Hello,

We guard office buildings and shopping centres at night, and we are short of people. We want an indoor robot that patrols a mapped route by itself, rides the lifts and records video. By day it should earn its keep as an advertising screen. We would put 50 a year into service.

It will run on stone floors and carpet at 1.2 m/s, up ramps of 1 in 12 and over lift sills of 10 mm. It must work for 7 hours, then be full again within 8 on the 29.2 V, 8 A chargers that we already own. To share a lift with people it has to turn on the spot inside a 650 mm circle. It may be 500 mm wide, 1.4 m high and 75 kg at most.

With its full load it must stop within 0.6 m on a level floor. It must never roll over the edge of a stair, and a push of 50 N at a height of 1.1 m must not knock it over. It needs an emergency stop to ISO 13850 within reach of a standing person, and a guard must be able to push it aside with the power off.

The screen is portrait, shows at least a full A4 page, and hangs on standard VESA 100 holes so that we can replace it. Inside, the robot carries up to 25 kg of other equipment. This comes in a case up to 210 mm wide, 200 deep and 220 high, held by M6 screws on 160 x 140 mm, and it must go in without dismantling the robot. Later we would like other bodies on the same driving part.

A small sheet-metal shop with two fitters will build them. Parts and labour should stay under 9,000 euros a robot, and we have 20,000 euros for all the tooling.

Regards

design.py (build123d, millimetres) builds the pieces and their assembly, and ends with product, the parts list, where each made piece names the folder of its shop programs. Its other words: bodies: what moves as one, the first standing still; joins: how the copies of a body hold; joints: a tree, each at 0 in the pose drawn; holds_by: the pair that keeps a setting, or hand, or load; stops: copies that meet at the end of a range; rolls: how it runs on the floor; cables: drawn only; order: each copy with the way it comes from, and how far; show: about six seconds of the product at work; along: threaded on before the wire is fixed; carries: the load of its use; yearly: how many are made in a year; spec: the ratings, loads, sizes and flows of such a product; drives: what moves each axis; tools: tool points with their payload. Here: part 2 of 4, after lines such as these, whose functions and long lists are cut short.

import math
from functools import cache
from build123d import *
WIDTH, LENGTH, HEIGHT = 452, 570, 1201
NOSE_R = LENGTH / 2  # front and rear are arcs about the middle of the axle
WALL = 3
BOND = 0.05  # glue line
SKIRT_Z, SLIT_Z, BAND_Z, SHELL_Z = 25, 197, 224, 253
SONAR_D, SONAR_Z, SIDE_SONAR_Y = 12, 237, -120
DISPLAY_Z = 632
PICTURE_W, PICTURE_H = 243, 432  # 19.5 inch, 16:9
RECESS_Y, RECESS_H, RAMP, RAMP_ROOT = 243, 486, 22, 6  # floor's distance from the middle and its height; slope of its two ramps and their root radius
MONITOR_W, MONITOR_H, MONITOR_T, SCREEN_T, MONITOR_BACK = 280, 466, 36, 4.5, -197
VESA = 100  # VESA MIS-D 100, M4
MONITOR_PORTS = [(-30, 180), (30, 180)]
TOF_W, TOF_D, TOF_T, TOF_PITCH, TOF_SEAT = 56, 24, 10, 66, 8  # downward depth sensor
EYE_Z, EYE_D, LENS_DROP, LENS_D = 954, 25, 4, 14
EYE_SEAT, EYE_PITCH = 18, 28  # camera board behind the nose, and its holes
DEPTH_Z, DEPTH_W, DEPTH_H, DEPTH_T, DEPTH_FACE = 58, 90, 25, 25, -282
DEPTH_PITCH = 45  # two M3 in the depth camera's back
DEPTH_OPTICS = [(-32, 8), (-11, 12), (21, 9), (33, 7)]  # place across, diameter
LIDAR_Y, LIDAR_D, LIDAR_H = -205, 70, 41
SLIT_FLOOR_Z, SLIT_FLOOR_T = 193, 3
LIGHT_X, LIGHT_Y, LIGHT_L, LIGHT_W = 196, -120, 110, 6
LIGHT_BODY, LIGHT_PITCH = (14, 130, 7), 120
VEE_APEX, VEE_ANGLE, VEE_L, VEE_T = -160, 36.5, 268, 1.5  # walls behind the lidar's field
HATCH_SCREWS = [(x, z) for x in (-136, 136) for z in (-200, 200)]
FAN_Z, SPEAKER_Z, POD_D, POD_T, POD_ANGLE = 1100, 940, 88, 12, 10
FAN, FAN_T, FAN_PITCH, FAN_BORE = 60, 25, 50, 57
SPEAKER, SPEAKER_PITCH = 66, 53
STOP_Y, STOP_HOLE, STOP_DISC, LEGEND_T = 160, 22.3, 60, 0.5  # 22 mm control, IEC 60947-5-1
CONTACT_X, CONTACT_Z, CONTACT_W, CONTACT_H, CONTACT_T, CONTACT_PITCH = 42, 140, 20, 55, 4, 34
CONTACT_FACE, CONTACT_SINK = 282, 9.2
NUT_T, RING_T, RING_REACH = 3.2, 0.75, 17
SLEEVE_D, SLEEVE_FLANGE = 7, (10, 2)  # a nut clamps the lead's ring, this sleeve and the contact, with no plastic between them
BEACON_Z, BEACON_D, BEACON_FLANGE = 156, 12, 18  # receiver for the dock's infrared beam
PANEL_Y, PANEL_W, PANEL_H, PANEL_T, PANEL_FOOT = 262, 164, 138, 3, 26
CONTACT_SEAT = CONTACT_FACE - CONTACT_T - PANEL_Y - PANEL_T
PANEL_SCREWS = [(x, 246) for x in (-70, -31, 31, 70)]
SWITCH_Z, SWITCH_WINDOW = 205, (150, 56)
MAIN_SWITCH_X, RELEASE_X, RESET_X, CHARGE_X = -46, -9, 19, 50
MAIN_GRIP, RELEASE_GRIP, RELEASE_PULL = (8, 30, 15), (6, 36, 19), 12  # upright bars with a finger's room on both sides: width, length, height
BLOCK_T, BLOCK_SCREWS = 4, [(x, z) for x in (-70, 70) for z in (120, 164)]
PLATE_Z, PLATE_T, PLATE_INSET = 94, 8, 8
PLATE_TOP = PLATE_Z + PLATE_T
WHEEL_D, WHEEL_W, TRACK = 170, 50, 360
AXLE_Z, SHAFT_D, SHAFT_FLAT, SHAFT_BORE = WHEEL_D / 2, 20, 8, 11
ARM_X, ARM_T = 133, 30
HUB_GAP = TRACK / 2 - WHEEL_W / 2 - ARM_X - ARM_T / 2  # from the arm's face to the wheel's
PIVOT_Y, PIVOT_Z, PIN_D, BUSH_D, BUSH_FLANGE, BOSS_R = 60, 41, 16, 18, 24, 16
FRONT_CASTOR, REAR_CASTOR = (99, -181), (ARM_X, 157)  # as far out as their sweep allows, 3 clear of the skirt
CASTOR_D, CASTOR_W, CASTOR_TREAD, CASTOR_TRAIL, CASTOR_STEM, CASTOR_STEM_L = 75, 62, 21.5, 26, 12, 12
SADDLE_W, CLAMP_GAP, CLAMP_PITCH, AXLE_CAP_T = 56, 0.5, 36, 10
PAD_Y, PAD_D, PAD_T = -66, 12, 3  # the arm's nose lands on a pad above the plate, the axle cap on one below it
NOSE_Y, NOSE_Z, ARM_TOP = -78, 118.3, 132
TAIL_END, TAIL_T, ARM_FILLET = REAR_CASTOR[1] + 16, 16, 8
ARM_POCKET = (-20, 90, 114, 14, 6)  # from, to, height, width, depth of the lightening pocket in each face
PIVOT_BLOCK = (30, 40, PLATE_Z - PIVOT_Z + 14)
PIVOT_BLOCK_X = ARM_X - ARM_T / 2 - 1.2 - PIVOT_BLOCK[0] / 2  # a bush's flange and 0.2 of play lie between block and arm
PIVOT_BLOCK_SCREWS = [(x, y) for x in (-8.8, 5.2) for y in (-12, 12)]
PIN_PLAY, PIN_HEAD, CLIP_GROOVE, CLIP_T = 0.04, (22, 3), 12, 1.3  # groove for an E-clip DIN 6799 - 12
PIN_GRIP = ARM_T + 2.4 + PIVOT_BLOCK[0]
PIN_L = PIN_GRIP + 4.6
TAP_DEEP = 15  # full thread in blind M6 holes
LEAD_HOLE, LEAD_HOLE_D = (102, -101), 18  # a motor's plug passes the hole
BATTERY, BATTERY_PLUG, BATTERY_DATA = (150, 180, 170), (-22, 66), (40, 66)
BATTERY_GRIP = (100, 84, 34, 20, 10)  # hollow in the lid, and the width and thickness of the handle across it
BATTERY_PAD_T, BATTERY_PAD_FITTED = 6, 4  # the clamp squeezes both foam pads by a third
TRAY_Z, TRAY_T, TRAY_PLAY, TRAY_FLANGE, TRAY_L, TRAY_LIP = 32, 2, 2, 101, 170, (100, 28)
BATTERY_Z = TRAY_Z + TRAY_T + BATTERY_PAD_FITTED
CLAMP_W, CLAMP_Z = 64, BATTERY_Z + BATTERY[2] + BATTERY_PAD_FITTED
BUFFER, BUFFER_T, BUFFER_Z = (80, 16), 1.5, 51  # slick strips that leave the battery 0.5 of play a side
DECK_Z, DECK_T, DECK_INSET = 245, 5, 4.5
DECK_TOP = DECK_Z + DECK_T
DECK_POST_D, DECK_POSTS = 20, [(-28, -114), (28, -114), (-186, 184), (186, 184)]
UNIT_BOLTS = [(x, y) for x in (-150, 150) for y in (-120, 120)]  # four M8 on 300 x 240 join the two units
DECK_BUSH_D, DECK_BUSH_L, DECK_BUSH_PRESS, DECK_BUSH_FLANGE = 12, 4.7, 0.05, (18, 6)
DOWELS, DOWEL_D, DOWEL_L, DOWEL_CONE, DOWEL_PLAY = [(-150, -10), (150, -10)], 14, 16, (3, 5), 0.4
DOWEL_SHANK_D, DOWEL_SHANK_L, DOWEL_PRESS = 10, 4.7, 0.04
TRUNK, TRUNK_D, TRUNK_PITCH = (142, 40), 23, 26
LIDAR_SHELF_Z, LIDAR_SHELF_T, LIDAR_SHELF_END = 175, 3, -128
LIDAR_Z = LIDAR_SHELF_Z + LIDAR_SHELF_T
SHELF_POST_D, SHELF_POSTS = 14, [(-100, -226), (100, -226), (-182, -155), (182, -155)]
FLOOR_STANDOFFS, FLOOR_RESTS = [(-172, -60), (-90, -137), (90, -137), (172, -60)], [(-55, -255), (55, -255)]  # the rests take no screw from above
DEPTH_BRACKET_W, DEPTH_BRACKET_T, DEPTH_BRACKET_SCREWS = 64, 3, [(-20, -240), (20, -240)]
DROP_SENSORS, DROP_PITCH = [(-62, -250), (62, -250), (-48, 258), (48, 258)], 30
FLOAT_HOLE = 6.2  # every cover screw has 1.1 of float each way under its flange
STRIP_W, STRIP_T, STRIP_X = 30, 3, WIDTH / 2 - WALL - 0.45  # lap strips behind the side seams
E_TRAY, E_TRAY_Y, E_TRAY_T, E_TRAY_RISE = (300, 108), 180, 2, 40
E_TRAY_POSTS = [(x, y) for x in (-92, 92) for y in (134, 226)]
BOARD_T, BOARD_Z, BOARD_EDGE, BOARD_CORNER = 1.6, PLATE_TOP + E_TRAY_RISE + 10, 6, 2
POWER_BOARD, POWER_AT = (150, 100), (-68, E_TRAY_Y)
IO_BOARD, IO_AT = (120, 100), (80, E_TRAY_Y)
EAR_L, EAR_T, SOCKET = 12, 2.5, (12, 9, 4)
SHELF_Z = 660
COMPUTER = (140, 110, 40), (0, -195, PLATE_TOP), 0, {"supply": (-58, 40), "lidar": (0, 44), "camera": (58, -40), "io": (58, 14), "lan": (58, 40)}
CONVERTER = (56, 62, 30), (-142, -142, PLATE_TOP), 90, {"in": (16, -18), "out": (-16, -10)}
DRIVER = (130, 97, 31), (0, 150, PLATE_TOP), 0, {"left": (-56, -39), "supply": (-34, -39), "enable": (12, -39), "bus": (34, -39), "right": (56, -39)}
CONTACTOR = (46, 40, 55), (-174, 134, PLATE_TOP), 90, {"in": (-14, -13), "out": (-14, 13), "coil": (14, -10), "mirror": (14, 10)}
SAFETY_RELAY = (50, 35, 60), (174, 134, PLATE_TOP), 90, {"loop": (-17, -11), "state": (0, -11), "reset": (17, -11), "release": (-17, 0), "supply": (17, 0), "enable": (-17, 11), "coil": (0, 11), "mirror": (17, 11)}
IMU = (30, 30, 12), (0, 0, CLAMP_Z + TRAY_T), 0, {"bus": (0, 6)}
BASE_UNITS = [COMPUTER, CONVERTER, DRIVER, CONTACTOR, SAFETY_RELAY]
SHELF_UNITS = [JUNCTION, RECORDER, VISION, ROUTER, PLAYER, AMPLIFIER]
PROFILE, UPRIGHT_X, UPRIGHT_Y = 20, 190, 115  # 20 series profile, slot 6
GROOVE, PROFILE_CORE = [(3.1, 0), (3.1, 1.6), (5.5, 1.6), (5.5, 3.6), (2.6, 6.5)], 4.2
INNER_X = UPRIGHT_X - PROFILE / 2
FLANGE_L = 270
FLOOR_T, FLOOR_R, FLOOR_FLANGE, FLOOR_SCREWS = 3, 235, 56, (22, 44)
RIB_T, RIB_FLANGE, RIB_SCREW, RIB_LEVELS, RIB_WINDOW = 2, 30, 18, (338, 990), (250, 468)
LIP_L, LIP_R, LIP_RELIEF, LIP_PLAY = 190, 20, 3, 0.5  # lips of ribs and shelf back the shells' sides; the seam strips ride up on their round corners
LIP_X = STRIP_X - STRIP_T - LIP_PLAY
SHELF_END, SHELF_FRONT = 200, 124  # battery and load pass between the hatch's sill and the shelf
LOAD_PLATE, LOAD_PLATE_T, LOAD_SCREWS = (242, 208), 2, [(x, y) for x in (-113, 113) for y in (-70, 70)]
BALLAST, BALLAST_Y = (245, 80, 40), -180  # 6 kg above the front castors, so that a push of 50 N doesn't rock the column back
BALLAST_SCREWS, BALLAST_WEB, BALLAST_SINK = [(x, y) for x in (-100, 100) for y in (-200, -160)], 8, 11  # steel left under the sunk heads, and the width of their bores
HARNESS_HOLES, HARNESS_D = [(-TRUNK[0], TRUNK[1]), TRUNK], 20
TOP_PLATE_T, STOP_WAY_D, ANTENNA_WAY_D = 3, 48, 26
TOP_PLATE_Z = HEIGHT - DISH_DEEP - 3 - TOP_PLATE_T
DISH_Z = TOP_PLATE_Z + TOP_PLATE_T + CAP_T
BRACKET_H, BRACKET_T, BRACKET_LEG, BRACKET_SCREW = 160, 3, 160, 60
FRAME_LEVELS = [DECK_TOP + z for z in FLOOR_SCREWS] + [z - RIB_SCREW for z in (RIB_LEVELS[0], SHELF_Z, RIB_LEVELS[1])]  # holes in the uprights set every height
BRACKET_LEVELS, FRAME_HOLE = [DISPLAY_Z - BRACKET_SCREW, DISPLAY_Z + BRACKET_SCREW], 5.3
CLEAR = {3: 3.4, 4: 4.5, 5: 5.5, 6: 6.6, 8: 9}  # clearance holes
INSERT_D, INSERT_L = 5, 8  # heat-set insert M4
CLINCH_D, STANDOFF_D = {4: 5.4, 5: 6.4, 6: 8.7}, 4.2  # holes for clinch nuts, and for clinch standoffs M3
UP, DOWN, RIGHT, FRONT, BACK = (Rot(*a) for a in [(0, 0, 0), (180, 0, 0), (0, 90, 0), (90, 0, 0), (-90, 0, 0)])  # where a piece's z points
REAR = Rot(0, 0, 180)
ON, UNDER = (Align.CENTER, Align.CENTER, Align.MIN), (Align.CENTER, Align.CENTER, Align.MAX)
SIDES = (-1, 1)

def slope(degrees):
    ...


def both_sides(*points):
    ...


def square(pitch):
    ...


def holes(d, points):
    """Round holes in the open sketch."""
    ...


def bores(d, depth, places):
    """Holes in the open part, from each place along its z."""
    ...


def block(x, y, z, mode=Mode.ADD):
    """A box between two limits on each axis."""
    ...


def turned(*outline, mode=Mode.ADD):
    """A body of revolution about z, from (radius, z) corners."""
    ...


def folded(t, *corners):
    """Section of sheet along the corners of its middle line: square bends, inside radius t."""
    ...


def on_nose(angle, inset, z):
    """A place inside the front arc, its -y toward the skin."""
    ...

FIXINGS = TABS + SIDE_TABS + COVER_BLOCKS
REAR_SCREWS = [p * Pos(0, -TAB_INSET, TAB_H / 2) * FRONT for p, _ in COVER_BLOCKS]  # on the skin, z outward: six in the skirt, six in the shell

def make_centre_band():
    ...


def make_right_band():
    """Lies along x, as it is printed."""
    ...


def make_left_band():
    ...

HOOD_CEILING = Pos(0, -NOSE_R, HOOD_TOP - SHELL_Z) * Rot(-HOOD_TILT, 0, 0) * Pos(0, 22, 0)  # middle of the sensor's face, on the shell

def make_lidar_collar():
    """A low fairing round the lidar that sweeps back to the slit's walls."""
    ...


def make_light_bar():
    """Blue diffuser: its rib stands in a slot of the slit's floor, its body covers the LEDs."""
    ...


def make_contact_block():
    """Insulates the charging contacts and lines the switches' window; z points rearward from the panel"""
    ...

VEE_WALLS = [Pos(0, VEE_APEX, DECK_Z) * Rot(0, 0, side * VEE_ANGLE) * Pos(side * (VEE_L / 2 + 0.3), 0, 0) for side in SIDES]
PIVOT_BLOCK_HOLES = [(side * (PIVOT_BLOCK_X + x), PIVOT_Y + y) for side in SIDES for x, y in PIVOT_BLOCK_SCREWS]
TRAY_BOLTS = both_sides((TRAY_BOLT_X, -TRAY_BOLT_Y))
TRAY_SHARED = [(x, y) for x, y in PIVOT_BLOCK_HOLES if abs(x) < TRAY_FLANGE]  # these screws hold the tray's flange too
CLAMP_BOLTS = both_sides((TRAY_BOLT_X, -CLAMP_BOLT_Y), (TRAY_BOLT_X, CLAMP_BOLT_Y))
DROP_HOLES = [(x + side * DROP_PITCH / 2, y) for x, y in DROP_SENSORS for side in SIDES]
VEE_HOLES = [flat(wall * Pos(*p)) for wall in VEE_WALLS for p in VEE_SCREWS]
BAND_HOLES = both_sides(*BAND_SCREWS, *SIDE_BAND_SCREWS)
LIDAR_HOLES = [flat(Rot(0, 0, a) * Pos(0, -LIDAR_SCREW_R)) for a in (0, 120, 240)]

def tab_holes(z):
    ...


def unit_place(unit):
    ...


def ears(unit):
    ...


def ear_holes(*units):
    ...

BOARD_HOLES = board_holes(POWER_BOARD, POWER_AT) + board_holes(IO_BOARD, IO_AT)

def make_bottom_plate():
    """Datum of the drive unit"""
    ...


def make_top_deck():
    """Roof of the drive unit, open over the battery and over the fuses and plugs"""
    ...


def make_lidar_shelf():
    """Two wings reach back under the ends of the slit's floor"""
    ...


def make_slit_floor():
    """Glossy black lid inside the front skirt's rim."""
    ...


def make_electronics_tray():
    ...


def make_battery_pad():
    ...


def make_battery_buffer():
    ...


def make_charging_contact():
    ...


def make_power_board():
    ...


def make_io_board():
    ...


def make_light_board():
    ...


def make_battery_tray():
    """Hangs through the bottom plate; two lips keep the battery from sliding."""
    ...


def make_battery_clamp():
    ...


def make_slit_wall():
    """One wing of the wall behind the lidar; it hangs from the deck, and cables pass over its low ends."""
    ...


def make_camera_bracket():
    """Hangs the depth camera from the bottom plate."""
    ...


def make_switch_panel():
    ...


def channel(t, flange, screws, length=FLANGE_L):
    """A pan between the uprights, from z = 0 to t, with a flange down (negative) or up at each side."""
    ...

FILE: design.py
def lipped_pan(length):
    """Between the uprights, each hanging flange turns outward into a lip that reaches to the seam strip."""
    t, x, low = RIB_T, INNER_X - RIB_T / 2, RIB_T - RIB_FLANGE
    with BuildPart() as pan:
        channel(t, low, [t - RIB_SCREW], length)
        with BuildSketch(Plane.YZ):
            with Locations((0, low)):
                Rectangle(LIP_L + LIP_RELIEF, 4 * t)
                with Locations(*both_sides(((LIP_L + LIP_RELIEF) / 2, 0))):
                    SlotOverall(8 * t, LIP_RELIEF, rotation=90)
        extrude(amount=INNER_X, both=True, mode=Mode.SUBTRACT)
        for side in SIDES:
            extrude(Plane.XZ * folded(t, (side * x, low + 3 * t), (side * x, low + t / 2), (side * LIP_X, low + t / 2)), LIP_L / 2, both=True)
        corners = pan.edges().filter_by(Axis.Z).group_by(Axis.X)
        fillet(corners[0] + corners[-1], LIP_R)
    return pan.part


def make_rib():
    """Its two lobes follow the shells and carry their tabs."""
    with BuildPart() as rib:
        add(lipped_pan(FLANGE_L))
        with BuildSketch():
            Circle(NOSE_R - PLATE_INSET)
            Rectangle(2 * (INNER_X - 2.5 * RIB_T), LENGTH, mode=Mode.INTERSECT)
        extrude(amount=RIB_T)
        with BuildSketch():
            RectangleRounded(*RIB_WINDOW, 45)
            for d, points in ((FLOAT_HOLE, tab_holes(RIB_LEVELS[1])), (26, UNIT_BOLTS), (HARNESS_D, HARNESS_HOLES)):
                with Locations(*points):
                    Circle(d / 2)
        extrude(amount=RIB_T, mode=Mode.SUBTRACT)
    return rib.part


def make_upper_shelf():
    with BuildPart() as shelf:
        add(lipped_pan(2 * SHELF_FRONT))
        with BuildSketch():
            RectangleRounded(2 * (INNER_X - 2.5 * RIB_T), 2 * SHELF_END, 8)
            with Locations((0, -SHELF_FRONT)):
                Rectangle(WIDTH, LENGTH, align=(Align.CENTER, Align.MAX), mode=Mode.SUBTRACT)
        extrude(amount=RIB_T)
        bores(CLINCH_D[4], RIB_T, [Pos(*p) for p in ear_holes(*SHELF_UNITS)])
        bores(HARNESS_D, RIB_T, [Pos(*HARNESS_HOLES[1])])
    return shelf.part


def make_display_bracket():
    """A hat section from the front uprights out to the display's VESA holes."""
    t, foot, edge = BRACKET_T, -UPRIGHT_Y - PROFILE / 2 - MONITOR_BACK - BRACKET_T / 2, UPRIGHT_X + PROFILE / 2
    with BuildPart() as bracket:
        extrude(folded(t, (-edge, foot), (-BRACKET_LEG, foot), (-BRACKET_LEG, t / 2), (BRACKET_LEG, t / 2), (BRACKET_LEG, foot), (edge, foot)), BRACKET_H / 2, both=True)
        bores(CLEAR[4], t, [Pos(x, 0, z) * BACK for x, z in square(VESA)])
        bores(CLINCH_D[5], t, [Pos(x * UPRIGHT_X, foot - t / 2, z * BRACKET_SCREW) * BACK for x in SIDES for z in SIDES])
        with BuildSketch(Plane.XZ):
            with Locations(*both_sides((105, 0))):
                RectangleRounded(60, 100, 10)  # air for the display's back
        extrude(amount=-t, mode=Mode.SUBTRACT)
    return bracket.part


# ---------------------------------------------------------------- sawn, turned and milled pieces
def upright_section():
    with BuildSketch() as section:
        RectangleRounded(PROFILE, PROFILE, 1.5)
        with PolarLocations(0, 4):
            Polygon(*[(x, PROFILE / 2 - deep) for x, deep in GROOVE[::-1]], *[(-x, PROFILE / 2 - deep) for x, deep in GROOVE], align=None, mode=Mode.SUBTRACT)
        holes(PROFILE_CORE, [(0, 0)])
    return section.sketch


UPRIGHT_HOLES = [Pos(-PROFILE / 2, 0, z - DECK_TOP) * RIGHT for z in FRAME_LEVELS] + [Pos(0, -PROFILE / 2, z - DECK_TOP) * BACK for z in BRACKET_LEVELS]


def make_upright():
    length = TOP_PLATE_Z - DECK_TOP
    with BuildPart() as upright:
        extrude(upright_section(), length)
        bores(5, TAP_DEEP, [Pos(0, 0, length) * DOWN])
        bores(FRAME_HOLE, PROFILE, UPRIGHT_HOLES)
    return upright.part


def make_ballast():
    """Sawn from flat bar; the heads of its screws lie deep inside"""
    length, width, height = BALLAST
    places = [(x, y - BALLAST_Y) for x, y in BALLAST_SCREWS]
    with BuildPart() as ballast:
        Box(length, width, height, align=ON)
        chamfer(ballast.edges(), 1)
        bores(CLEAR[4], height, [Pos(*p) for p in places])
        bores(BALLAST_SINK, height, [Pos(x, y, BALLAST_WEB) for x, y in places])
    return ballast.part


def tapped_m6(places):
    """Blind M6 holes: full thread, then the tap drill and its point."""
    bores(6, TAP_DEEP, places)
    bores(5, TAP_DEEP + 4, places)
    with Locations(*[p * Pos(0, 0, TAP_DEEP + 4) for p in places]):
        Cone(2.5, 0, 2.5 / slope(59), align=ON, mode=Mode.SUBTRACT)


def post(d, length):
    with BuildPart() as piece:
        Cylinder(d / 2, length, align=ON)
        chamfer(piece.edges().filter_by(GeomType.CIRCLE), 0.5)
        tapped_m6([Pos(), Pos(0, 0, length) * DOWN])
    return piece.part


def make_deck_post():
    return post(DECK_POST_D, DECK_Z - PLATE_TOP)


def make_shelf_post():
    return post(SHELF_POST_D, LIDAR_SHELF_Z - PLATE_TOP)


def make_deck_bush():
    """Steel thread for an M8 bolt, pressed into the deck from below."""
    r, (flange, t), top = (DECK_BUSH_D + DECK_BUSH_PRESS) / 2, DECK_BUSH_FLANGE, DECK_BUSH_L
    with BuildPart() as bush:
        turned((4, -t), (flange / 2, -t), (flange / 2, 0), (r, 0), (r, top - 0.5), (r - 0.5, top), (4, top))
    return bush.part


def make_locating_pin():
    """Pressed into the deck from above, up to its shoulder; its cone finds the upper unit's floor."""
    r, shank, foot = DOWEL_D / 2, (DOWEL_SHANK_D + DOWEL_PRESS) / 2, -DOWEL_SHANK_L
    with BuildPart() as pin:
        turned((0, foot), (shank - 0.5, foot), (shank, foot + 0.5), (shank, 0), (r, 0), (r, DOWEL_L - DOWEL_CONE[1]), (r - DOWEL_CONE[0], DOWEL_L), (0, DOWEL_L))
    return pin.part


def make_pivot_pin():
    r, (head, t), groove = (PIN_D - PIN_PLAY) / 2, PIN_HEAD, PIN_GRIP + CLIP_T + 0.05
    with BuildPart() as pin:
        turned((0, -t), (head / 2, -t), (head / 2, 0), (r, 0), (r, PIN_GRIP), (CLIP_GROOVE / 2, PIN_GRIP), (CLIP_GROOVE / 2, groove), (r, groove), (r, PIN_L - 1), (r - 1, PIN_L), (0, PIN_L))
    return pin.part


def make_contact_sleeve():
    """Carries the charging current from the contact's back to the lead's ring; its flange keeps the contact in the block."""
    flange, t = SLEEVE_FLANGE
    with BuildPart() as piece:
        turned((CLEAR[4] / 2, -t), (flange / 2, -t), (flange / 2, 0), (SLEEVE_D / 2, 0), (SLEEVE_D / 2, CONTACT_SEAT - 0.3), (SLEEVE_D / 2 - 0.3, CONTACT_SEAT), (CLEAR[4] / 2, CONTACT_SEAT))
    return piece.part


SADDLE_FACE = AXLE_Z - SHAFT_FLAT + CLAMP_GAP  # the arm's face toward the axle cap


def arm_outline():
    """Side view in the robot's y and z: the nose, the saddle for the motor's shaft, the leg down to the pivot, and the tail over the rear castor."""
    a, r, before, behind = -SADDLE_W / 2, SHAFT_D / 2, PIVOT_Y - BOSS_R, PIVOT_Y + BOSS_R
    with BuildSketch() as outline:
        with BuildLine():
            Polyline((behind, PIVOT_Z), (behind, PLATE_Z), (TAIL_END, PLATE_Z), (TAIL_END, PLATE_Z + TAIL_T), (REAR_CASTOR[1] - 16, PLATE_Z + TAIL_T), (behind, ARM_TOP), (NOSE_Y, ARM_TOP),
                     (NOSE_Y, NOSE_Z), (a, NOSE_Z), (a, SADDLE_FACE), (-r, SADDLE_FACE), (-r, AXLE_Z))
            ThreePointArc((-r, AXLE_Z), (0, AXLE_Z + r), (r, AXLE_Z))
            Polyline((r, AXLE_Z), (r, SADDLE_FACE), (before, SADDLE_FACE), (before, PIVOT_Z))
            ThreePointArc((before, PIVOT_Z), (PIVOT_Y, PIVOT_Z - BOSS_R), (behind, PIVOT_Z))
        make_face()
        fillet([outline.vertices().sort_by_distance(p)[0] for p in ((behind, PLATE_Z), (REAR_CASTOR[1] - 16, PLATE_Z + TAIL_T), (a, NOSE_Z), (before, SADDLE_FACE))], ARM_FILLET)
    return outline.sketch


def arm_pocket():
    start, end, height, width, _ = ARM_POCKET
    with BuildSketch() as pocket:
        with Locations(((start + end) / 2, height)):
            SlotOverall(end - start, width)
    return pocket.sketch


def make_swing_arm():
    deep = ARM_POCKET[-1]
    with BuildPart() as arm:
        extrude(arm_outline(), ARM_T / 2, both=True)
        with BuildSketch(Plane.XY.offset(ARM_T / 2 - deep), Plane.XY.offset(-ARM_T / 2)):
            add(arm_pocket())
        extrude(amount=deep, mode=Mode.SUBTRACT)
        with Locations((PIVOT_Y, PIVOT_Z, ARM_T / 2), Pos(PIVOT_Y, PIVOT_Z, -ARM_T / 2) * DOWN):
            CounterSinkHole(BUSH_D / 2, BUSH_D / 2 + 0.5, counter_sink_angle=90)
        tapped_m6([Pos(side * CLAMP_PITCH / 2, SADDLE_FACE) * BACK for side in SIDES])
        bores(CASTOR_STEM, TAIL_T, [Pos(REAR_CASTOR[1], PLATE_Z) * BACK])
    return arm.part


def make_axle_cap():
    """Presses on the shaft's flat; its long end meets the bump pad."""
    with BuildPart() as cap:
        block((NOSE_Y, SADDLE_W / 2), (-ARM_T / 2, ARM_T / 2), (-AXLE_CAP_T, 0))
        bores(CLEAR[6], AXLE_CAP_T, [Pos(side * CLAMP_PITCH / 2, 0) * DOWN for side in SIDES])
    return cap.part


def make_pivot_block():
    """Hangs under the bottom plate and holds the pivot pin; +x faces the arm."""
    with BuildPart() as piece:
        Box(*PIVOT_BLOCK, align=UNDER)
        with Locations(Pos(PIVOT_BLOCK[0] / 2, 0, PIVOT_Z - PLATE_Z) * RIGHT):
            CounterSinkHole(PIN_D / 2, PIN_D / 2 + 0.5, counter_sink_angle=90)
        tapped_m6([Pos(*p) * DOWN for p in PIVOT_BLOCK_SCREWS])
    return piece.part


# ---------------------------------------------------------------- hub motor, bought: z points outward from the arm's face, the shaft's flat is at +x
HUB_IN, HUB_OUT, RIM_R, MAGNET_R, COVER_T = HUB_GAP, HUB_GAP + WHEEL_W, 73, 64, 4
HUB_BEARINGS = [(25, 47, 12, HUB_IN), (15, 35, 11, HUB_OUT - 14)]  # 6005-2RS and 6202-2RS: bore, outside, width, place
CORE_Z = (HUB_IN + 13, HUB_IN + 35)
SHAFT_END = -ARM_T - 1


def make_hub_stator():
    """Shaft, hollow for the lead and the brake's release cable; web, slotted core and the encoder's reader."""
    (d1, _, w1, z1), (d2, _, w2, z2) = HUB_BEARINGS
    with BuildPart() as stator:
        turned((0, 0), (SHAFT_BORE / 2, 0), (SHAFT_BORE / 2, SHAFT_END), (SHAFT_D / 2 - 1, SHAFT_END), (SHAFT_D / 2, SHAFT_END + 1), (SHAFT_D / 2, 0), (d1 / 2, 0), (d1 / 2, z1 + w1), (15, z1 + w1), (15, CORE_Z[0] + 2),
               (46, CORE_Z[0] + 2), (46, CORE_Z[0]), (MAGNET_R - 0.8, CORE_Z[0]), (MAGNET_R - 0.8, CORE_Z[1]), (46, CORE_Z[1]), (46, CORE_Z[0] + 6), (10, CORE_Z[0] + 6), (10, z2), (d2 / 2, z2), (d2 / 2, z2 + w2), (0, z2 + w2))
        block((SHAFT_FLAT, SHAFT_D), (-SHAFT_D, SHAFT_D), (SHAFT_END, 0), Mode.SUBTRACT)
        with BuildSketch(Plane.XY.offset(CORE_Z[0])):
            with PolarLocations(MAGNET_R - 5, 27):
                Rectangle(12, 4)
        extrude(amount=CORE_Z[1] - CORE_Z[0], mode=Mode.SUBTRACT)
        block((-44, -36), (-8, 8), (HUB_IN + 8, CORE_Z[0] + 2))
    return stator.part


def make_hub_winding():
    with BuildPart() as winding:
        with BuildSketch(Plane.XY.offset(CORE_Z[0])):
            with PolarLocations(MAGNET_R - 6.5, 27):
                Rectangle(8, 3.6)
        extrude(amount=CORE_Z[1] - CORE_Z[0])
        for z, way in zip(CORE_Z, SIDES):
            turned((51, z), (62, z), (62, z + 3 * way), (60, z + 5 * way), (53, z + 5 * way), (51, z + 3 * way))
    return winding.part


def make_hub_brake():
    """Coil housing and armature; springs press it on the disc in the outer cover, and the coil or the release cable draws it off."""
    with BuildPart() as brake:
        z = CORE_Z[0] + 6
        turned((10, z), (44, z), (44, z + 12), (41, z + 12), (41, z + 13), (44, z + 13), (44, z + 16.5), (23, z + 16.5), (23, z + 12), (10, z + 12))
    return brake.part


def make_hub_rotor():
    """Rim with its magnets, both covers with their bearing seats, the encoder's ring and the brake's disc."""
    (_, o1, w1, z1), (_, o2, _, z2) = HUB_BEARINGS
    inner, outer = HUB_IN + COVER_T, HUB_OUT - COVER_T
    with BuildPart() as rotor:
        turned((o1 / 2, z1), (RIM_R, z1), (RIM_R, HUB_OUT), (62, HUB_OUT), (60, HUB_OUT - 1.5), (26, HUB_OUT - 1.5), (24, HUB_OUT), (0, HUB_OUT), (0, HUB_OUT - 2.5), (14, HUB_OUT - 2.5), (14, HUB_OUT - 3), (o2 / 2, HUB_OUT - 3), (o2 / 2, z2),
               (44, z2), (44, z2 + 2), (22, z2 + 2), (22, outer), (MAGNET_R + 3, outer), (MAGNET_R + 3, CORE_Z[1]), (MAGNET_R, CORE_Z[1]), (MAGNET_R, CORE_Z[0]), (MAGNET_R + 3, CORE_Z[0]),
               (MAGNET_R + 3, inner), (43, inner), (43, inner + 3), (37, inner + 3), (37, inner), (o1 / 2 + 4, inner), (o1 / 2 + 4, z1 + w1), (o1 / 2, z1 + w1))
        with Locations((0, 0, HUB_OUT)):
            with PolarLocations(RIM_R - 4.5, 6):
                Hole(2.5, 2)  # sunk heads of the cover's screws
    return rotor.part


def make_hub_tyre():
    with BuildPart() as tyre:
        turned((RIM_R, HUB_IN), (WHEEL_D / 2, HUB_IN), (WHEEL_D / 2, HUB_OUT), (RIM_R, HUB_OUT))
        fillet(tyre.edges().filter_by(GeomType.CIRCLE).group_by(SortBy.RADIUS)[-1], 8)
    return tyre.part


def make_hub_bearing(bore, outside, width, z):
    with BuildPart() as bearing:
        a, b = bore / 2 + 3, outside / 2 - 3
        turned((bore / 2 + 0.03, z), (a, z), (a, z + 0.6), (b, z + 0.6), (b, z), (outside / 2, z), (outside / 2, z + width), (b, z + width), (b, z + width - 0.6), (a, z + width - 0.6), (a, z + width), (bore / 2 + 0.03, z + width))
    return bearing.part


# ---------------------------------------------------------------- twin-wheel castor, bought: it trails toward +x
CASTOR_AXLE = Pos(CASTOR_TRAIL, 0, CASTOR_D / 2 - PLATE_Z)
CASTOR_HEXAGON, CASTOR_RACE, CASTOR_PIN = (21, 5), 9, 43


def make_castor_mount():
    """Threaded stem, spanner flats, ball race and swivel pin."""
    across, height = CASTOR_HEXAGON
    with BuildPart() as mount:
        Cylinder(CASTOR_STEM / 2, CASTOR_STEM_L, align=ON)
        with BuildSketch():
            RegularPolygon(across / 2, 6, major_radius=False)
        extrude(amount=-height)
        with Locations((0, 0, -height)):
            Cylinder(15, CASTOR_RACE - height, align=UNDER)
        Cylinder(5, CASTOR_PIN, align=UNDER)
    return mount.part


def make_castor_hood():
    gap = CASTOR_W - 2 * CASTOR_TREAD
    with BuildPart() as hood:
        with BuildSketch(Plane.XZ):
            with Locations((CASTOR_TRAIL, CASTOR_AXLE.position.Z)):
                Circle(CASTOR_D / 2 + 3)
                Rectangle(3 * CASTOR_D, 3 * CASTOR_D, rotation=25, align=(Align.CENTER, Align.MAX), mode=Mode.SUBTRACT)  # its leading edge passes over a sill
        extrude(amount=CASTOR_W / 2 - 0.5, both=True)
        with Locations((0, 0, -CASTOR_RACE - 0.2)):
            Cylinder(gap / 2 + 1.5, CASTOR_D / 2, align=UNDER)
        with Locations(CASTOR_AXLE * FRONT):
            Cylinder(0.3 * CASTOR_D, gap)
        bores(CASTOR_D + 2, CASTOR_TREAD, [CASTOR_AXLE * way * Pos(0, 0, gap / 2) for way in (FRONT, BACK)])
        with Locations(CASTOR_AXLE * FRONT):
            Cylinder(3, CASTOR_W - 8)
        bores(10.2, CASTOR_PIN + 0.2, [DOWN])
    return hood.part


def make_castor_wheel():
    """z runs outward from the castor's middle."""
    inner, outer = CASTOR_W / 2 - CASTOR_TREAD + 0.3, CASTOR_W / 2
    with BuildPart() as wheel:
        turned((3.1, inner), (CASTOR_D / 2, inner), (CASTOR_D / 2, outer), (27, outer), (27, outer - 1.5), (9, outer - 1.5), (9, outer), (0, outer), (0, outer - 3.9), (3.1, outer - 3.9))
        fillet(wheel.edges().filter_by(GeomType.CIRCLE).group_by(SortBy.RADIUS)[-1], 2.5)
    return wheel.part


# ---------------------------------------------------------------- electrical units, bought
def sockets(places):
    """Keyed sockets on the open part, each along its place's z."""
    with Locations(*places):
        Box(*SOCKET, align=ON)
    with Locations(*[p * Pos(0, 0, SOCKET[2]) for p in places]):
        Box(SOCKET[0] - 3, SOCKET[1] - 3, 2, align=UNDER, mode=Mode.SUBTRACT)


def make_unit(unit, fins=False):
    """A cased unit on two ears"""
    (length, width, height), _, _, ports = unit
    with BuildPart() as case:
        with BuildSketch(Plane.XY.offset(1)):
            RectangleRounded(length, width, 3)
        extrude(amount=height - 1)
        for x, y in ears(unit):
            with BuildSketch():
                with Locations((x * (1 - 3 / abs(x)), y)):
                    RectangleRounded(EAR_L + 6, 16, 2)
                holes(CLEAR[4], [(x, y)])
            extrude(amount=EAR_T)
        if fins:
            with Locations(*[(x, side * width / 2, height / 2) for x in range(-40, 41, 8) for side in fins]):
                Box(4, 8, height, mode=Mode.SUBTRACT)
        sockets([Pos(x, y, height) for x, y in ports.values()])
    return case.part


def make_battery():
    """With a carrying handle sunk in its lid"""
    length, width, deep, bar, t = BATTERY_GRIP
    with BuildPart() as battery:
        Box(*BATTERY, align=ON)
        fillet(battery.edges(), 4)
        with BuildSketch(Plane.XY.offset(BATTERY[2])):
            RectangleRounded(length, width, 10)
        extrude(amount=-deep, mode=Mode.SUBTRACT)
        with Locations((0, 0, BATTERY[2])):
            Box(length, bar, t, align=UNDER)
        with Locations((*BATTERY_PLUG, BATTERY[2])):
            Box(26, 16, 3, align=ON)
        sockets([Pos(*BATTERY_DATA, BATTERY[2] - 1)])
    return battery.part


def make_lidar():
    with BuildPart() as lidar:
        r = LIDAR_D / 2
        turned((0, 0), (r, 0), (r, 22), (r - 1, 23), (r - 1, 35), (r, 36), (r, LIDAR_H - 2), (r - 2, LIDAR_H), (0, LIDAR_H))
        bores(3, 7, [Pos(*p) for p in LIDAR_HOLES])
        sockets([Pos(0, r - 5, 7) * BACK * Pos(0, 0, 0.9)])
    return lidar.part


def make_depth_camera():
    """z points forward from its face."""
    with BuildPart() as case:
        with BuildSketch():
            SlotOverall(DEPTH_W, DEPTH_H)
        extrude(amount=-DEPTH_T)
        chamfer(case.edges().group_by(Axis.Z)[-1], 1)
        with BuildSketch():
            SlotOverall(DEPTH_W - 8, DEPTH_H - 8)
            for x, d in DEPTH_OPTICS:
                holes(d, [(x, 0)])
        extrude(amount=-1.5, mode=Mode.SUBTRACT)
        bores(3, 5, [Pos(side * DEPTH_PITCH / 2, 0, -DEPTH_T) for side in SIDES])
    return case.part


def make_depth_glass():
    with BuildPart() as glass:
        with BuildSketch(Plane.XY.offset(-1.5)):
            SlotOverall(DEPTH_W - 8, DEPTH_H - 8)
            for x, d in DEPTH_OPTICS:
                holes(d, [(x, 0)])
        extrude(amount=1.3)
    return glass.part


def make_slot_sensor():
    with BuildPart() as sensor:
        Box(TOF_W, TOF_D, TOF_T, align=ON)
        with BuildSketch(Plane.XY.offset(TOF_SEAT)):
            SlotOverall(TOF_PITCH + 7, 8)
            holes(2.4, both_sides((TOF_PITCH / 2, 0)))
        extrude(amount=TOF_T - TOF_SEAT)
        bores(7, 0.8, [Pos(x, 0) for x in (6, 17)])
    return sensor.part


def make_camera():
    """Board camera; z points forward from its seat."""
    with BuildPart() as camera:
        with BuildSketch():
            RectangleRounded(EYE_PITCH + 8, EYE_PITCH + 8, 3)
            holes(2.4, square(EYE_PITCH))
        extrude(amount=-1.6)
        Box(20, 20, 7, align=UNDER)
        Cylinder(LENS_D / 2, EYE_SEAT - 3, align=ON)
        bores(LENS_D - 4, 1.5, [Pos(0, 0, EYE_SEAT - 3) * DOWN])
    return camera.part


def make_camera_lens():
    with BuildPart() as lens:
        with Locations((0, 0, EYE_SEAT - 4.5)):
            Cylinder(LENS_D / 2 - 2.05, 2.5, align=ON)
        fillet(lens.edges().group_by(Axis.Z)[-1], 1)
    return lens.part


def make_sonar():
    with BuildPart() as sonar:
        r = SONAR_D / 2
        turned((0, 0), (r - 2, 0), (r - 2, -1), (r - 1, -1), (r - 1, 0), (r, 0), (r, -WALL - BOND), (r + 1.5, -WALL - BOND), (r + 1.5, -WALL - 2), (r - 1, -WALL - 2), (r - 1, -14), (0, -14))
    return sonar.part

def make_drop_sensor():
    """Looks along z"""
    with BuildPart() as sensor:
        with BuildSketch():
            RectangleRounded(DROP_PITCH + 8, 12, 3)
            holes(CLEAR[3], both_sides((DROP_PITCH / 2, 0)))
        extrude(amount=EAR_T)
        Box(22, 18, 13, align=ON)
        bores(8, 1.5, [Pos(x, 0, 13) * DOWN for x in (-5, 5)])
    return sensor.part


def make_monitor():
    """Open-frame case; z points forward from its back."""
    with BuildPart() as case:
        Box(MONITOR_W, MONITOR_H, MONITOR_T, align=ON)
        chamfer(case.edges().group_by(Axis.Z)[0], 12)
        bores(4, 9, [Pos(*p) for p in square(VESA)])
        sockets([Pos(*p) * DOWN for p in MONITOR_PORTS])
    return case.part


def make_screen():
    with BuildPart() as screen:
        with Locations((0, 0, MONITOR_T)):
            Box(PICTURE_W + 8, PICTURE_H + 8, SCREEN_T, align=ON)
    return screen.part


def make_fan_frame():
    """Blows toward -z"""
    with BuildPart() as frame:
        with BuildSketch():
            RectangleRounded(FAN, FAN, 4)
            holes(FAN_BORE, [(0, 0)])
            holes(3.4, square(FAN_PITCH))
        extrude(amount=FAN_T)
        Cylinder(15.5, 3, align=ON)
        Cylinder(1.5, 18, align=ON)
        with PolarLocations(FAN_BORE / 2 - 7, 3):
            Box(15, 3, 3, align=ON)
    return frame.part


def make_fan_rotor():
    with BuildPart() as rotor:
        turned((1.55, 3.4), (15.5, 3.4), (15.5, FAN_T - 2), (14.5, FAN_T - 1), (0, FAN_T - 1), (0, 18.1), (1.55, 18.1))
        with Locations((0, 0, 14)):
            with PolarLocations(20, 7):
                Box(13, 18, 1.2, rotation=(45, 0, 0))
    return rotor.part


def make_speaker():
    """Sounds toward -z"""
    with BuildPart() as speaker:
        with BuildSketch():
            RectangleRounded(SPEAKER, SPEAKER, 6)
            holes(3.6, square(SPEAKER_PITCH))
        extrude(amount=2)
        turned((0, 2), (30, 2), (18, 19), (22.5, 19), (22.5, 33), (0, 33))
        turned((0, 0), (28, 0), (9, 11), (0, 8), mode=Mode.SUBTRACT)
    return speaker.part


def make_antenna():
    with BuildPart() as antenna:
        Cylinder(20, 11, align=ON)
        fillet(antenna.edges().group_by(Axis.Z)[-1], 9)
        Cylinder(6, 12, align=UNDER)
    return antenna.part


def make_panel_part(thread, front, behind):
    """A switch or socket in a panel: (diameter, height) in front of z = 0, the threaded body and its terminals behind"""
    with BuildPart() as part:
        Cylinder(front[0] / 2, 2, align=ON)
        Cylinder(front[0] / 2 - 3, front[1], align=ON)
        Cylinder(thread / 2, 12, align=UNDER)
        Cylinder(thread / 2 - 1.5, behind, align=UNDER)
    return part.part


def make_main_switch():
    with BuildPart() as switch:
        add(make_panel_part(22, (30, 4), 30))
        with BuildSketch():
            SlotOverall(MAIN_GRIP[1], MAIN_GRIP[0], rotation=90)
        extrude(amount=MAIN_GRIP[2])
    return switch.part


def make_release_body():
    """Guide of the brake release, with the anchors of both cables and a switch in the stop loop"""
    with BuildPart() as body:
        add(make_panel_part(16, (19, 3), 28))
        bores(6.2, 23, [Pos(0, 0, 3) * DOWN])
    return body.part


def make_release_handle():
    """Pulled out, it draws both brakes off; a quarter turn locks it there"""
    bar, length, height = RELEASE_GRIP
    with BuildPart() as handle:
        with Locations((0, 0, -20)):
            Cylinder(3, 20 + height - bar, align=ON)
        with BuildSketch(Plane.XY.offset(height - bar)):
            SlotOverall(length, bar + 1, rotation=90)
        extrude(amount=bar)
    return handle.part


def make_trunk_socket():
    with BuildPart() as socket:
        with BuildSketch():
            RectangleRounded(TRUNK_PITCH + 8, TRUNK_PITCH + 8, 3)
            holes(CLEAR[3], square(TRUNK_PITCH))
        extrude(amount=EAR_T)
        with Locations((0, 0, -12)):
            Cylinder(TRUNK_D / 2, 30, align=ON)
    return socket.part


def make_trunk_plug():
    """Its ring screws onto the socket"""
    with BuildPart() as plug:
        turned((TRUNK_D / 2, 7), (13.5, 7), (13.5, 24), (11, 26), (11, 48), (7, 54), (0, 54), (0, 18), (TRUNK_D / 2, 18))
    return plug.part


def make_stop_body():
    with BuildPart() as body:
        turned((0, -13), (11, -13), (11, 0), (14.75, 0), (14.75, 10), (13.75, 11), (9.2, 11), (9.2, 5), (0, 5))
    return body.part


def make_stop_head():
    with BuildPart() as head:
        turned((0, 10.2), (9, 10.2), (9, 20), (20, 20), (20, 39), (0, 39))
        fillet(head.edges().group_by(Axis.Z)[-1], 9.5)
    return head.part


def make_stop_nut():
    """As it sits behind a 2 mm panel."""
    with BuildPart() as nut:
        with BuildSketch(Plane.XY.offset(-2)):
            Circle(14.5)
            holes(22, [(0, 0)])
            with PolarLocations(14.5, 12):
                Circle(1.45, mode=Mode.SUBTRACT)
        extrude(amount=-6)
    return nut.part


def make_stop_contacts():
    with BuildPart() as contacts:
        block((-14.75, 14.75), (-14.75, 14.75), (-19, -13))
        for side in SIDES:
            block((side * 0.2, side * 10), (-19, 19), (-47, -19))
    return contacts.part


# ---------------------------------------------------------------- standard parts, bought
CAP_HEAD = {3: (5.5, 2.5), 4: (7, 3), 5: (8.5, 4), 6: (10, 5), 8: (13, 6)}  # ISO 4762: head, key
BUTTON_HEAD = {3: (5.7, 2), 4: (7.6, 2.5), 5: (9.5, 3), 6: (10.5, 4)}  # ISO 7380
FLANGED_HEAD = {4: (9.4, 7), 5: (11.8, 8.7)}  # ISO 7380-2: flange, dome


def key_socket(across, top, deep):
    with BuildSketch(Plane.XY.offset(top)) as hexagon:
        RegularPolygon(across / 2, 6, major_radius=False)
    extrude(hexagon.sketch, -deep, mode=Mode.SUBTRACT)


@cache
def cap_screw(d, length):
    head, key = CAP_HEAD[d]
    with BuildPart() as screw:
        turned((0, -length), (d / 2 - 0.5, -length), (d / 2, 0.5 - length), (d / 2, 0), (head / 2, 0), (head / 2, 0.9 * d), (head / 2 - 0.1 * d, d), (0, d))
        key_socket(key, d, 0.55 * d)
    return screw.part


@cache
def button_screw(d, length):
    head, key = BUTTON_HEAD[d]
    with BuildPart() as screw:
        turned((0, -length), (d / 2 - 0.4, -length), (d / 2, 0.4 - length), (d / 2, 0), (head / 2, 0), (head / 2, 0.08 * d), (0.42 * head, 0.28 * d), (0.62 * key, 0.55 * d), (0, 0.55 * d))
        key_socket(key, 0.55 * d, 0.33 * d)
    return screw.part


@cache
def flanged_screw(d, length):
    flange, dome = FLANGED_HEAD[d]
    with BuildPart() as screw:
        turned((0, -length), (d / 2 - 0.4, -length), (d / 2, 0.4 - length), (d / 2, 0), (flange / 2, 0), (flange / 2, 0.2 * d), (dome / 2, 0.2 * d), (0.4 * d, 0.55 * d), (0, 0.55 * d))
        key_socket(BUTTON_HEAD[d][1], 0.55 * d, 0.325 * d)
    return screw.part


@cache
def sunk_screw(d, length):
    with BuildPart() as screw:
        turned((0, -length), (d / 2, -length), (d / 2, -0.62 * d), (1.12 * d, 0), (0, 0))
        key_socket(BUTTON_HEAD[d][1], 0, 0.4 * d)
    return screw.part


@cache
def tapping_screw(d, length):
    with BuildPart() as screw:
        turned((0, -length), (0.1 * d, -length), (d / 2, 0.8 * d - length), (d / 2, 0), (0.95 * d, 0), (0.95 * d, 0.48 * d), (0.62 * d, 0.83 * d), (0, 0.83 * d))
    return screw.part


@cache
def hexagon(d, across, height):
    with BuildPart() as nut:
        with BuildSketch():
            RegularPolygon(across / 2, 6, major_radius=False)
            holes(d, [(0, 0)])
        extrude(amount=height)
    return nut.part


def make_lock_nut():
    with BuildPart() as nut:
        add(hexagon(4, 7, NUT_T))
        turned((2, NUT_T), (3.3, NUT_T), (2.8, 5), (2, 5))
    return nut.part


def make_ring_terminal():
    """For an M4 screw; the wire leaves along x."""
    with BuildPart() as terminal:
        with BuildSketch():
            Circle(4)
            Rectangle(8, 2.8, align=(Align.MIN, Align.CENTER))
            holes(4.3, [(0, 0)])
        extrude(amount=RING_T)
        with Locations(Pos(7, 0, 1.65) * RIGHT):
            Cylinder(2.15, RING_REACH - 7, align=ON)
    return terminal.part


def make_standoff(d, across, length, depth):
    with BuildPart() as standoff:
        Cylinder(0.59 * across, length, align=ON)
        chamfer(standoff.edges().filter_by(GeomType.CIRCLE), 0.08 * across)
        with BuildSketch():
            RegularPolygon(across / 2, 6, major_radius=False, rotation=30)
        extrude(amount=length, mode=Mode.INTERSECT)
        bores(d, depth, [Pos(), Pos(0, 0, length - depth)])
    return standoff.part


@cache
def sleeve(bore, *steps):
    """A round part with a plain bore; steps are (outside, from z, to z)."""
    with BuildPart() as part:
        for outside, a, b in steps:
            with Locations((0, 0, a)):
                Cylinder(outside / 2, b - a, align=ON)
        if bore:
            Cylinder(bore / 2, 200, mode=Mode.SUBTRACT)
    return part.part


def make_stop_pad():
    with BuildPart() as pad:
        turned((0, 0), (0, -PAD_T), (PAD_D / 2 - 1, -PAD_T), (PAD_D / 2, 0))
    return pad.part


def make_e_clip():
    with BuildPart() as clip:
        with BuildSketch():
            Circle(11.5)
            holes(CLIP_GROOVE, [(0, 0)])
            Polygon((0, -5.1), (12, -5.6), (12, 5.6), (0, 5.1), align=None, mode=Mode.SUBTRACT)
        extrude(amount=CLIP_T)
    return clip.part


# ---------------------------------------------------------------- places
def at(points, z, way=UP):
    return [Pos(x, y, z) * way for x, y in points]


def inside(place, points, z, way=UP):
    return [place * p for p in at(points, z, way)]


def outward(side):
    """z along x, away from the middle; x down."""
    return (REAR if side < 0 else UP) * RIGHT


def unit_screws(*units):
    return [p for unit in units for p in inside(unit_place(unit), ears(unit), EAR_T)]


ARMS = [Pos(side * ARM_X) * Plane.YZ.location for side in SIDES]
BUSHES = [arm * Pos(PIVOT_Y, PIVOT_Z) * way * Pos(0, 0, ARM_T / 2) for arm in ARMS for way in (DOWN, UP)]
PINS = [Pos(side * (ARM_X + ARM_T / 2 + 1.1), PIVOT_Y, PIVOT_Z) * outward(-side) for side in SIDES]
PIVOT_BLOCKS = [Pos(side * PIVOT_BLOCK_X, PIVOT_Y, PLATE_Z) * turn for side, turn in zip(SIDES, (REAR, UP))]
PIVOT_SCREWS = [Pos(x, y, PLATE_TOP + TRAY_T * ((x, y) in TRAY_SHARED)) for x, y in PIVOT_BLOCK_HOLES]
HUBS = [Pos(side * (ARM_X + ARM_T / 2), 0, AXLE_Z) * outward(side) for side in SIDES]
AXLE_CAPS = at(both_sides((ARM_X, 0)), AXLE_Z - SHAFT_FLAT, Rot(0, 0, 90))
AXLE_SCREWS = [p for cap in AXLE_CAPS for p in inside(cap, both_sides((CLAMP_PITCH / 2, 0)), -AXLE_CAP_T, DOWN)]
STOP_PADS = at(both_sides((ARM_X, PAD_Y)), PLATE_Z) + at(both_sides((ARM_X, PAD_Y)), PLATE_TOP, DOWN)
CASTORS = both_sides(FRONT_CASTOR, REAR_CASTOR)
SWIVELS = at(CASTORS, PLATE_Z, Rot(0, 0, 90))
CASTOR_WHEELS = [swivel * CASTOR_AXLE * way for swivel in SWIVELS for way in (FRONT, BACK)]
BUFFERS = [Rot(0, 0, angle) * Pos(0, size / 2 + TRAY_PLAY, BUFFER_Z) * FRONT for angle, size in zip((90, 0, -90, 180), BATTERY[:2] * 2)]
DEPTH_CAMERA = Pos(0, DEPTH_FACE, DEPTH_Z) * FRONT
LIGHTS = at(both_sides((LIGHT_X, LIGHT_Y)), SLIT_FLOOR_Z)
LIGHT_BOARDS = [light * Pos(0, 0, -LIGHT_BODY[2] - BOARD_T) for light in LIGHTS]
PANEL_FACE = REAR * Pos(0, -PANEL_Y - PANEL_T, 0) * FRONT
CONTACTS = at(both_sides((CONTACT_X, CONTACT_FACE - CONTACT_T)), CONTACT_Z, REAR * FRONT)
CONTACT_SCREWS = [p for contact in CONTACTS for p in inside(contact, [(0, -CONTACT_PITCH / 2), (0, CONTACT_PITCH / 2)], CONTACT_T)]
SLEEVES = [p * Pos(0, 0, PANEL_Y + PANEL_T - CONTACT_FACE) for p in CONTACT_SCREWS]
RINGS = [p * DOWN * Pos(0, 0, SLEEVE_FLANGE[1]) * Rot(0, 0, -90) for p in SLEEVES[::2]]
CONTACT_NUTS = [p * DOWN * Pos(0, 0, SLEEVE_FLANGE[1] + ring) for p, ring in zip(SLEEVES, (RING_T, 0) * 2)]
CONTROLS = at([(x, PANEL_Y + PANEL_T) for x in (MAIN_SWITCH_X, RELEASE_X, RESET_X, CHARGE_X)], SWITCH_Z, BACK)
CONTROL_NUTS = [p * Pos(0, 0, -PANEL_T) * DOWN for p in CONTROLS]
BEACON = Pos(0, PANEL_Y + PANEL_T, BEACON_Z) * BACK
FRAME_FACES = [Pos(side * INNER_X, y, z) * outward(-side) for z in FRAME_LEVELS for side in SIDES for y in (-UPRIGHT_Y, UPRIGHT_Y)]
FRAME_FACES += [Pos(side * UPRIGHT_X, -UPRIGHT_Y - PROFILE / 2, z) * FRONT for side in SIDES for z in BRACKET_LEVELS]
FRAME_NUTS = [face * Pos(0, 0, t) for face, t in zip(FRAME_FACES, [FLOOR_T] * 8 + [RIB_T] * 12 + [BRACKET_T] * 4)]
FRAME_SCREWS = [face * Pos(0, 0, -PROFILE) * DOWN for face in FRAME_FACES]
LOAD_Z = DECK_TOP + FLOOR_T + LOAD_PLATE_T
MONITOR = Pos(0, MONITOR_BACK, DISPLAY_Z) * FRONT
RECESS = Pos(0, -RECESS_Y, DISPLAY_Z) * FRONT
SLOT_SENSOR = Pos(0, 0, SHELL_Z) * HOOD_CEILING
EYE = on_nose(0, 0, EYE_Z) * FRONT
CAMERA = EYE * Pos(0, -LENS_DROP, -EYE_SEAT)
PODS = [REAR * on_nose(a, WALL + BOND + POD_T, z) * FRONT for z in (FAN_Z, SPEAKER_Z) for a in (POD_ANGLE, -POD_ANGLE)]
FANS = [pod * DOWN for pod in PODS[:2]]
SPEAKERS = [pod * Rot(0, 0, 45) * DOWN for pod in PODS[2:]]
HATCH_BLOCKS = inside(REAR * RECESS, HATCH_SCREWS, -WALL - BOND, DOWN)
INSERTS = [p * DOWN for p in [place for place, _ in FIXINGS] + HATCH_BLOCKS] + [p * Pos(0, 0, -WALL - 0.1) for p in REAR_SCREWS]
CAP_Z = TOP_PLATE_Z + TOP_PLATE_T
STOP = Pos(0, STOP_Y, DISH_Z + LEGEND_T)
HARNESS_GROMMETS = at(HARNESS_HOLES, RIB_LEVELS[0]) + at(HARNESS_HOLES[1:], SHELF_Z) + at(HARNESS_HOLES, RIB_LEVELS[1])


def strips(span):
    return [Pos(side * (STRIP_X - STRIP_T), 0, sum(span) / 2) * outward(side) for side in SIDES]


def each(places, piece):
    return [place * piece for place in places]


if __name__ == "__main__":
    assembly = Compound(children=[
        Pos(0, 0, PLATE_Z) * make_bottom_plate(),  # Bottom plate-1
        *each(STOP_PADS, make_stop_pad()),  # Stop pad
        *each(at(both_sides(LEAD_HOLE), PLATE_TOP), sleeve(12, (LEAD_HOLE_D, -PLATE_T, 0), (LEAD_HOLE_D + 3, 0, 1.5), (LEAD_HOLE_D + 0.8, -PLATE_T - 1.5, -PLATE_T))),  # Lead grommet
        *each(PIVOT_BLOCKS, make_pivot_block()),  # Pivot block
        *each(PIVOT_SCREWS, cap_screw(6, 20)),  # Pivot block screw
        *each(ARMS, make_swing_arm()),  # Swing arm
        *each(BUSHES, sleeve(PIN_D, (BUSH_D, -11, 0), (BUSH_FLANGE, 0, 1))),  # Pivot bush
        *each(PINS, make_pivot_pin()),  # Pivot pin
        *each([pin * Pos(0, 0, PIN_GRIP) * REAR for pin in PINS], make_e_clip()),  # Pivot clip
        *each(HUBS, make_hub_stator()),  # Hub motor stator
        *each(HUBS, make_hub_winding()),  # Hub motor winding
        *each(HUBS, make_hub_brake()),  # Hub motor brake
        *each(HUBS, make_hub_bearing(*HUB_BEARINGS[0])),  # Hub motor inner bearing
        *each(HUBS, make_hub_bearing(*HUB_BEARINGS[1])),  # Hub motor outer bearing
        *each(HUBS, make_hub_rotor()),  # Hub motor rotor
        *each(HUBS, make_hub_tyre()),  # Hub motor tyre
        *each(AXLE_CAPS, make_axle_cap()),  # Axle cap
        *each(AXLE_SCREWS, cap_screw(6, 20)),  # Axle screw
        *each(SWIVELS, make_castor_mount()),  # Castor mount
        *each(SWIVELS, make_castor_hood()),  # Castor hood
        *each(CASTOR_WHEELS, make_castor_wheel()),  # Castor wheel
        Pos(0, DEPTH_FACE + DEPTH_T, PLATE_Z) * make_camera_bracket(),  # Camera bracket-1
        *each(at(DEPTH_BRACKET_SCREWS, PLATE_Z - DEPTH_BRACKET_T, DOWN), button_screw(4, 8)),  # Camera bracket screw
        DEPTH_CAMERA * make_depth_camera(),  # Depth camera-1
        DEPTH_CAMERA * make_depth_glass(),  # Depth camera glass-1
        *each(inside(DEPTH_CAMERA, both_sides((DEPTH_PITCH / 2, 0)), -DEPTH_T - DEPTH_BRACKET_T, DOWN), button_screw(3, 6)),  # Depth camera screw
        *each(at(DROP_SENSORS, PLATE_Z, DOWN), make_drop_sensor()),  # Drop sensor
        *each(at(DROP_HOLES, PLATE_Z - EAR_T, DOWN), button_screw(3, 8)),  # Drop sensor screw
        Pos(0, 0, TRAY_Z) * make_battery_tray(),  # Battery tray-1
        *each(at(TRAY_BOLTS, PLATE_TOP + TRAY_T), cap_screw(6, 8)),  # Battery tray screw
        *each(at(CLAMP_BOLTS, PLATE_TOP + 2 * TRAY_T), cap_screw(6, 10)),  # Battery clamp screw
        *each([Pos(0, 0, z) for z in (TRAY_Z + TRAY_T, CLAMP_Z - BATTERY_PAD_T)], make_battery_pad()),  # Battery pad
        *each(BUFFERS, make_battery_buffer()),  # Battery buffer
        Pos(0, 0, BATTERY_Z) * make_battery(),  # Battery-1
        Pos(0, 0, PLATE_TOP + TRAY_T) * make_battery_clamp(),  # Battery clamp-1
        unit_place(IMU) * make_unit(IMU),  # Inertial sensor-1
        unit_place(COMPUTER) * make_unit(COMPUTER, SIDES),  # Navigation computer-1
        unit_place(CONVERTER) * make_unit(CONVERTER),  # Converter-1
        unit_place(DRIVER) * make_unit(DRIVER, [1]),  # Motor driver-1
        unit_place(CONTACTOR) * make_unit(CONTACTOR),  # Contactor-1
        unit_place(SAFETY_RELAY) * make_unit(SAFETY_RELAY),  # Safety relay-1
        *each(at(ear_holes(IMU), CLAMP_Z), sleeve(0, (4, 0, 10))),  # Sensor stud
        *each(unit_screws(IMU), make_lock_nut()),  # Sensor nut
        *each(unit_screws(*BASE_UNITS), button_screw(4, 8)),  # Base unit screw
        *each(at(E_TRAY_POSTS, PLATE_TOP), make_standoff(4, 7, E_TRAY_RISE, 12)),  # Tray standoff
        Pos(0, 0, PLATE_TOP + E_TRAY_RISE) * make_electronics_tray(),  # Electronics tray-1
        *each(at(E_TRAY_POSTS, PLATE_Z, DOWN), button_screw(4, 16)),  # Standoff screw
        *each(at(E_TRAY_POSTS, PLATE_TOP + E_TRAY_RISE + E_TRAY_T), button_screw(4, 12)),  # Tray screw
        *each(at(BOARD_HOLES, PLATE_TOP + E_TRAY_RISE), sleeve(3, (STANDOFF_D, 0, 10))),  # Board standoff
        Pos(*POWER_AT, BOARD_Z) * make_power_board(),  # Power board-1
        Pos(*IO_AT, BOARD_Z) * make_io_board(),  # IO board-1
        *each(at(BOARD_HOLES, BOARD_Z + BOARD_T), button_screw(3, 6)),  # Board screw
        Pos(0, PANEL_Y, PLATE_TOP) * make_switch_panel(),  # Switch panel-1
        *each(at(PANEL_SCREWS, PLATE_TOP + PANEL_T), button_screw(4, 8)),  # Panel screw
        PANEL_FACE * Pos(0, CONTACT_Z) * make_contact_block(),  # Contact block-1
        *each(inside(PANEL_FACE, BLOCK_SCREWS, -PANEL_T, DOWN), tapping_screw(2.9, 9.5)),  # Block screw
        *each(CONTACTS, make_charging_contact()),  # Charging contact
        *each(CONTACT_SCREWS, sunk_screw(4, 25)),  # Contact screw
        *each(SLEEVES, make_contact_sleeve()),  # Contact sleeve
        *each(CONTACT_NUTS, hexagon(4, 7, NUT_T)),  # Contact nut
        *each(RINGS, make_ring_terminal()),  # Ring terminal
        CONTROLS[0] * make_main_switch(),  # Main switch-1
        CONTROL_NUTS[0] * hexagon(22, 26, 4),  # Main switch nut-1
        CONTROLS[1] * make_release_body(),  # Brake release body-1
        CONTROLS[1] * make_release_handle(),  # Brake release handle-1
        CONTROLS[2] * make_panel_part(16, (19, 4), 28),  # Panel button-1
        CONTROLS[3] * make_panel_part(16, (20, 7), 20),  # Charging socket-1
        *each(CONTROL_NUTS[1:], hexagon(16, 19, 3)),  # Panel nut
        BEACON * make_panel_part(BEACON_D, (BEACON_FLANGE, 19), 14),  # Dock sensor-1
        BEACON * Pos(0, 0, -PANEL_T) * DOWN * hexagon(BEACON_D, 17, 4),  # Dock sensor nut-1
        *each(at(DECK_POSTS, PLATE_TOP), make_deck_post()),  # Deck post
        *each(at(SHELF_POSTS, PLATE_TOP), make_shelf_post()),  # Shelf post
        *each(at(DECK_POSTS + SHELF_POSTS, PLATE_Z, DOWN), cap_screw(6, 20)),  # Post foot screw
        *each(at(SHELF_POSTS, LIDAR_Z) + at(DECK_POSTS, DECK_TOP), cap_screw(6, 16)),  # Post screw
        Pos(0, 0, LIDAR_SHELF_Z) * make_lidar_shelf(),  # Lidar shelf-1
        Pos(0, LIDAR_Y, LIDAR_Z) * make_lidar(),  # Lidar-1
        *each(inside(Pos(0, LIDAR_Y), LIDAR_HOLES, LIDAR_SHELF_Z, DOWN), button_screw(3, 8)),  # Lidar screw
        *each(at(FLOOR_STANDOFFS + FLOOR_RESTS, LIDAR_Z), make_standoff(3, 5.5, SLIT_FLOOR_Z - LIDAR_Z, 7.5)),  # Floor standoff
        *each(at(FLOOR_STANDOFFS + FLOOR_RESTS, LIDAR_SHELF_Z, DOWN) + at(FLOOR_STANDOFFS, SLIT_FLOOR_Z + SLIT_FLOOR_T), button_screw(3, 8)),  # Floor screw
        Pos(0, 0, SLIT_FLOOR_Z) * make_slit_floor(),  # Slit floor-1
        Pos(0, LIDAR_Y, SLIT_FLOOR_Z + SLIT_FLOOR_T) * make_lidar_collar(),  # Lidar collar-1
        *each(LIGHTS, make_light_bar()),  # Light bar
        *each(LIGHT_BOARDS, make_light_board()),  # Light board
        *each([p * Pos(0, side * LIGHT_PITCH / 2) * DOWN for p in LIGHT_BOARDS for side in SIDES], tapping_screw(2.2, 6.5)),  # Light screw
        Pos(0, 0, DECK_Z) * make_top_deck(),  # Top deck-1
        *each(at(UNIT_BOLTS, DECK_Z), make_deck_bush()),  # Deck bush
        *each(at(DOWELS, DECK_TOP), make_locating_pin()),  # Locating pin
        *each(VEE_WALLS, make_slit_wall()),  # Slit wall
        *each(at(VEE_HOLES, DECK_Z - VEE_T, DOWN), button_screw(3, 6)),  # Wall screw
        Pos(0, 0, BAND_Z) * Rot(0, 0, -90) * make_left_band(),  # Left band-1
        Pos(0, 0, BAND_Z) * make_centre_band(),  # Centre band-1
        Pos(0, 0, BAND_Z) * Rot(0, 0, 90) * make_right_band(),  # Right band-1
        *each(at(BAND_HOLES, DECK_Z), sleeve(4, (INSERT_D, -INSERT_L, 0))),  # Band insert
        *each(at(BAND_HOLES, DECK_TOP), button_screw(4, 12)),  # Band screw
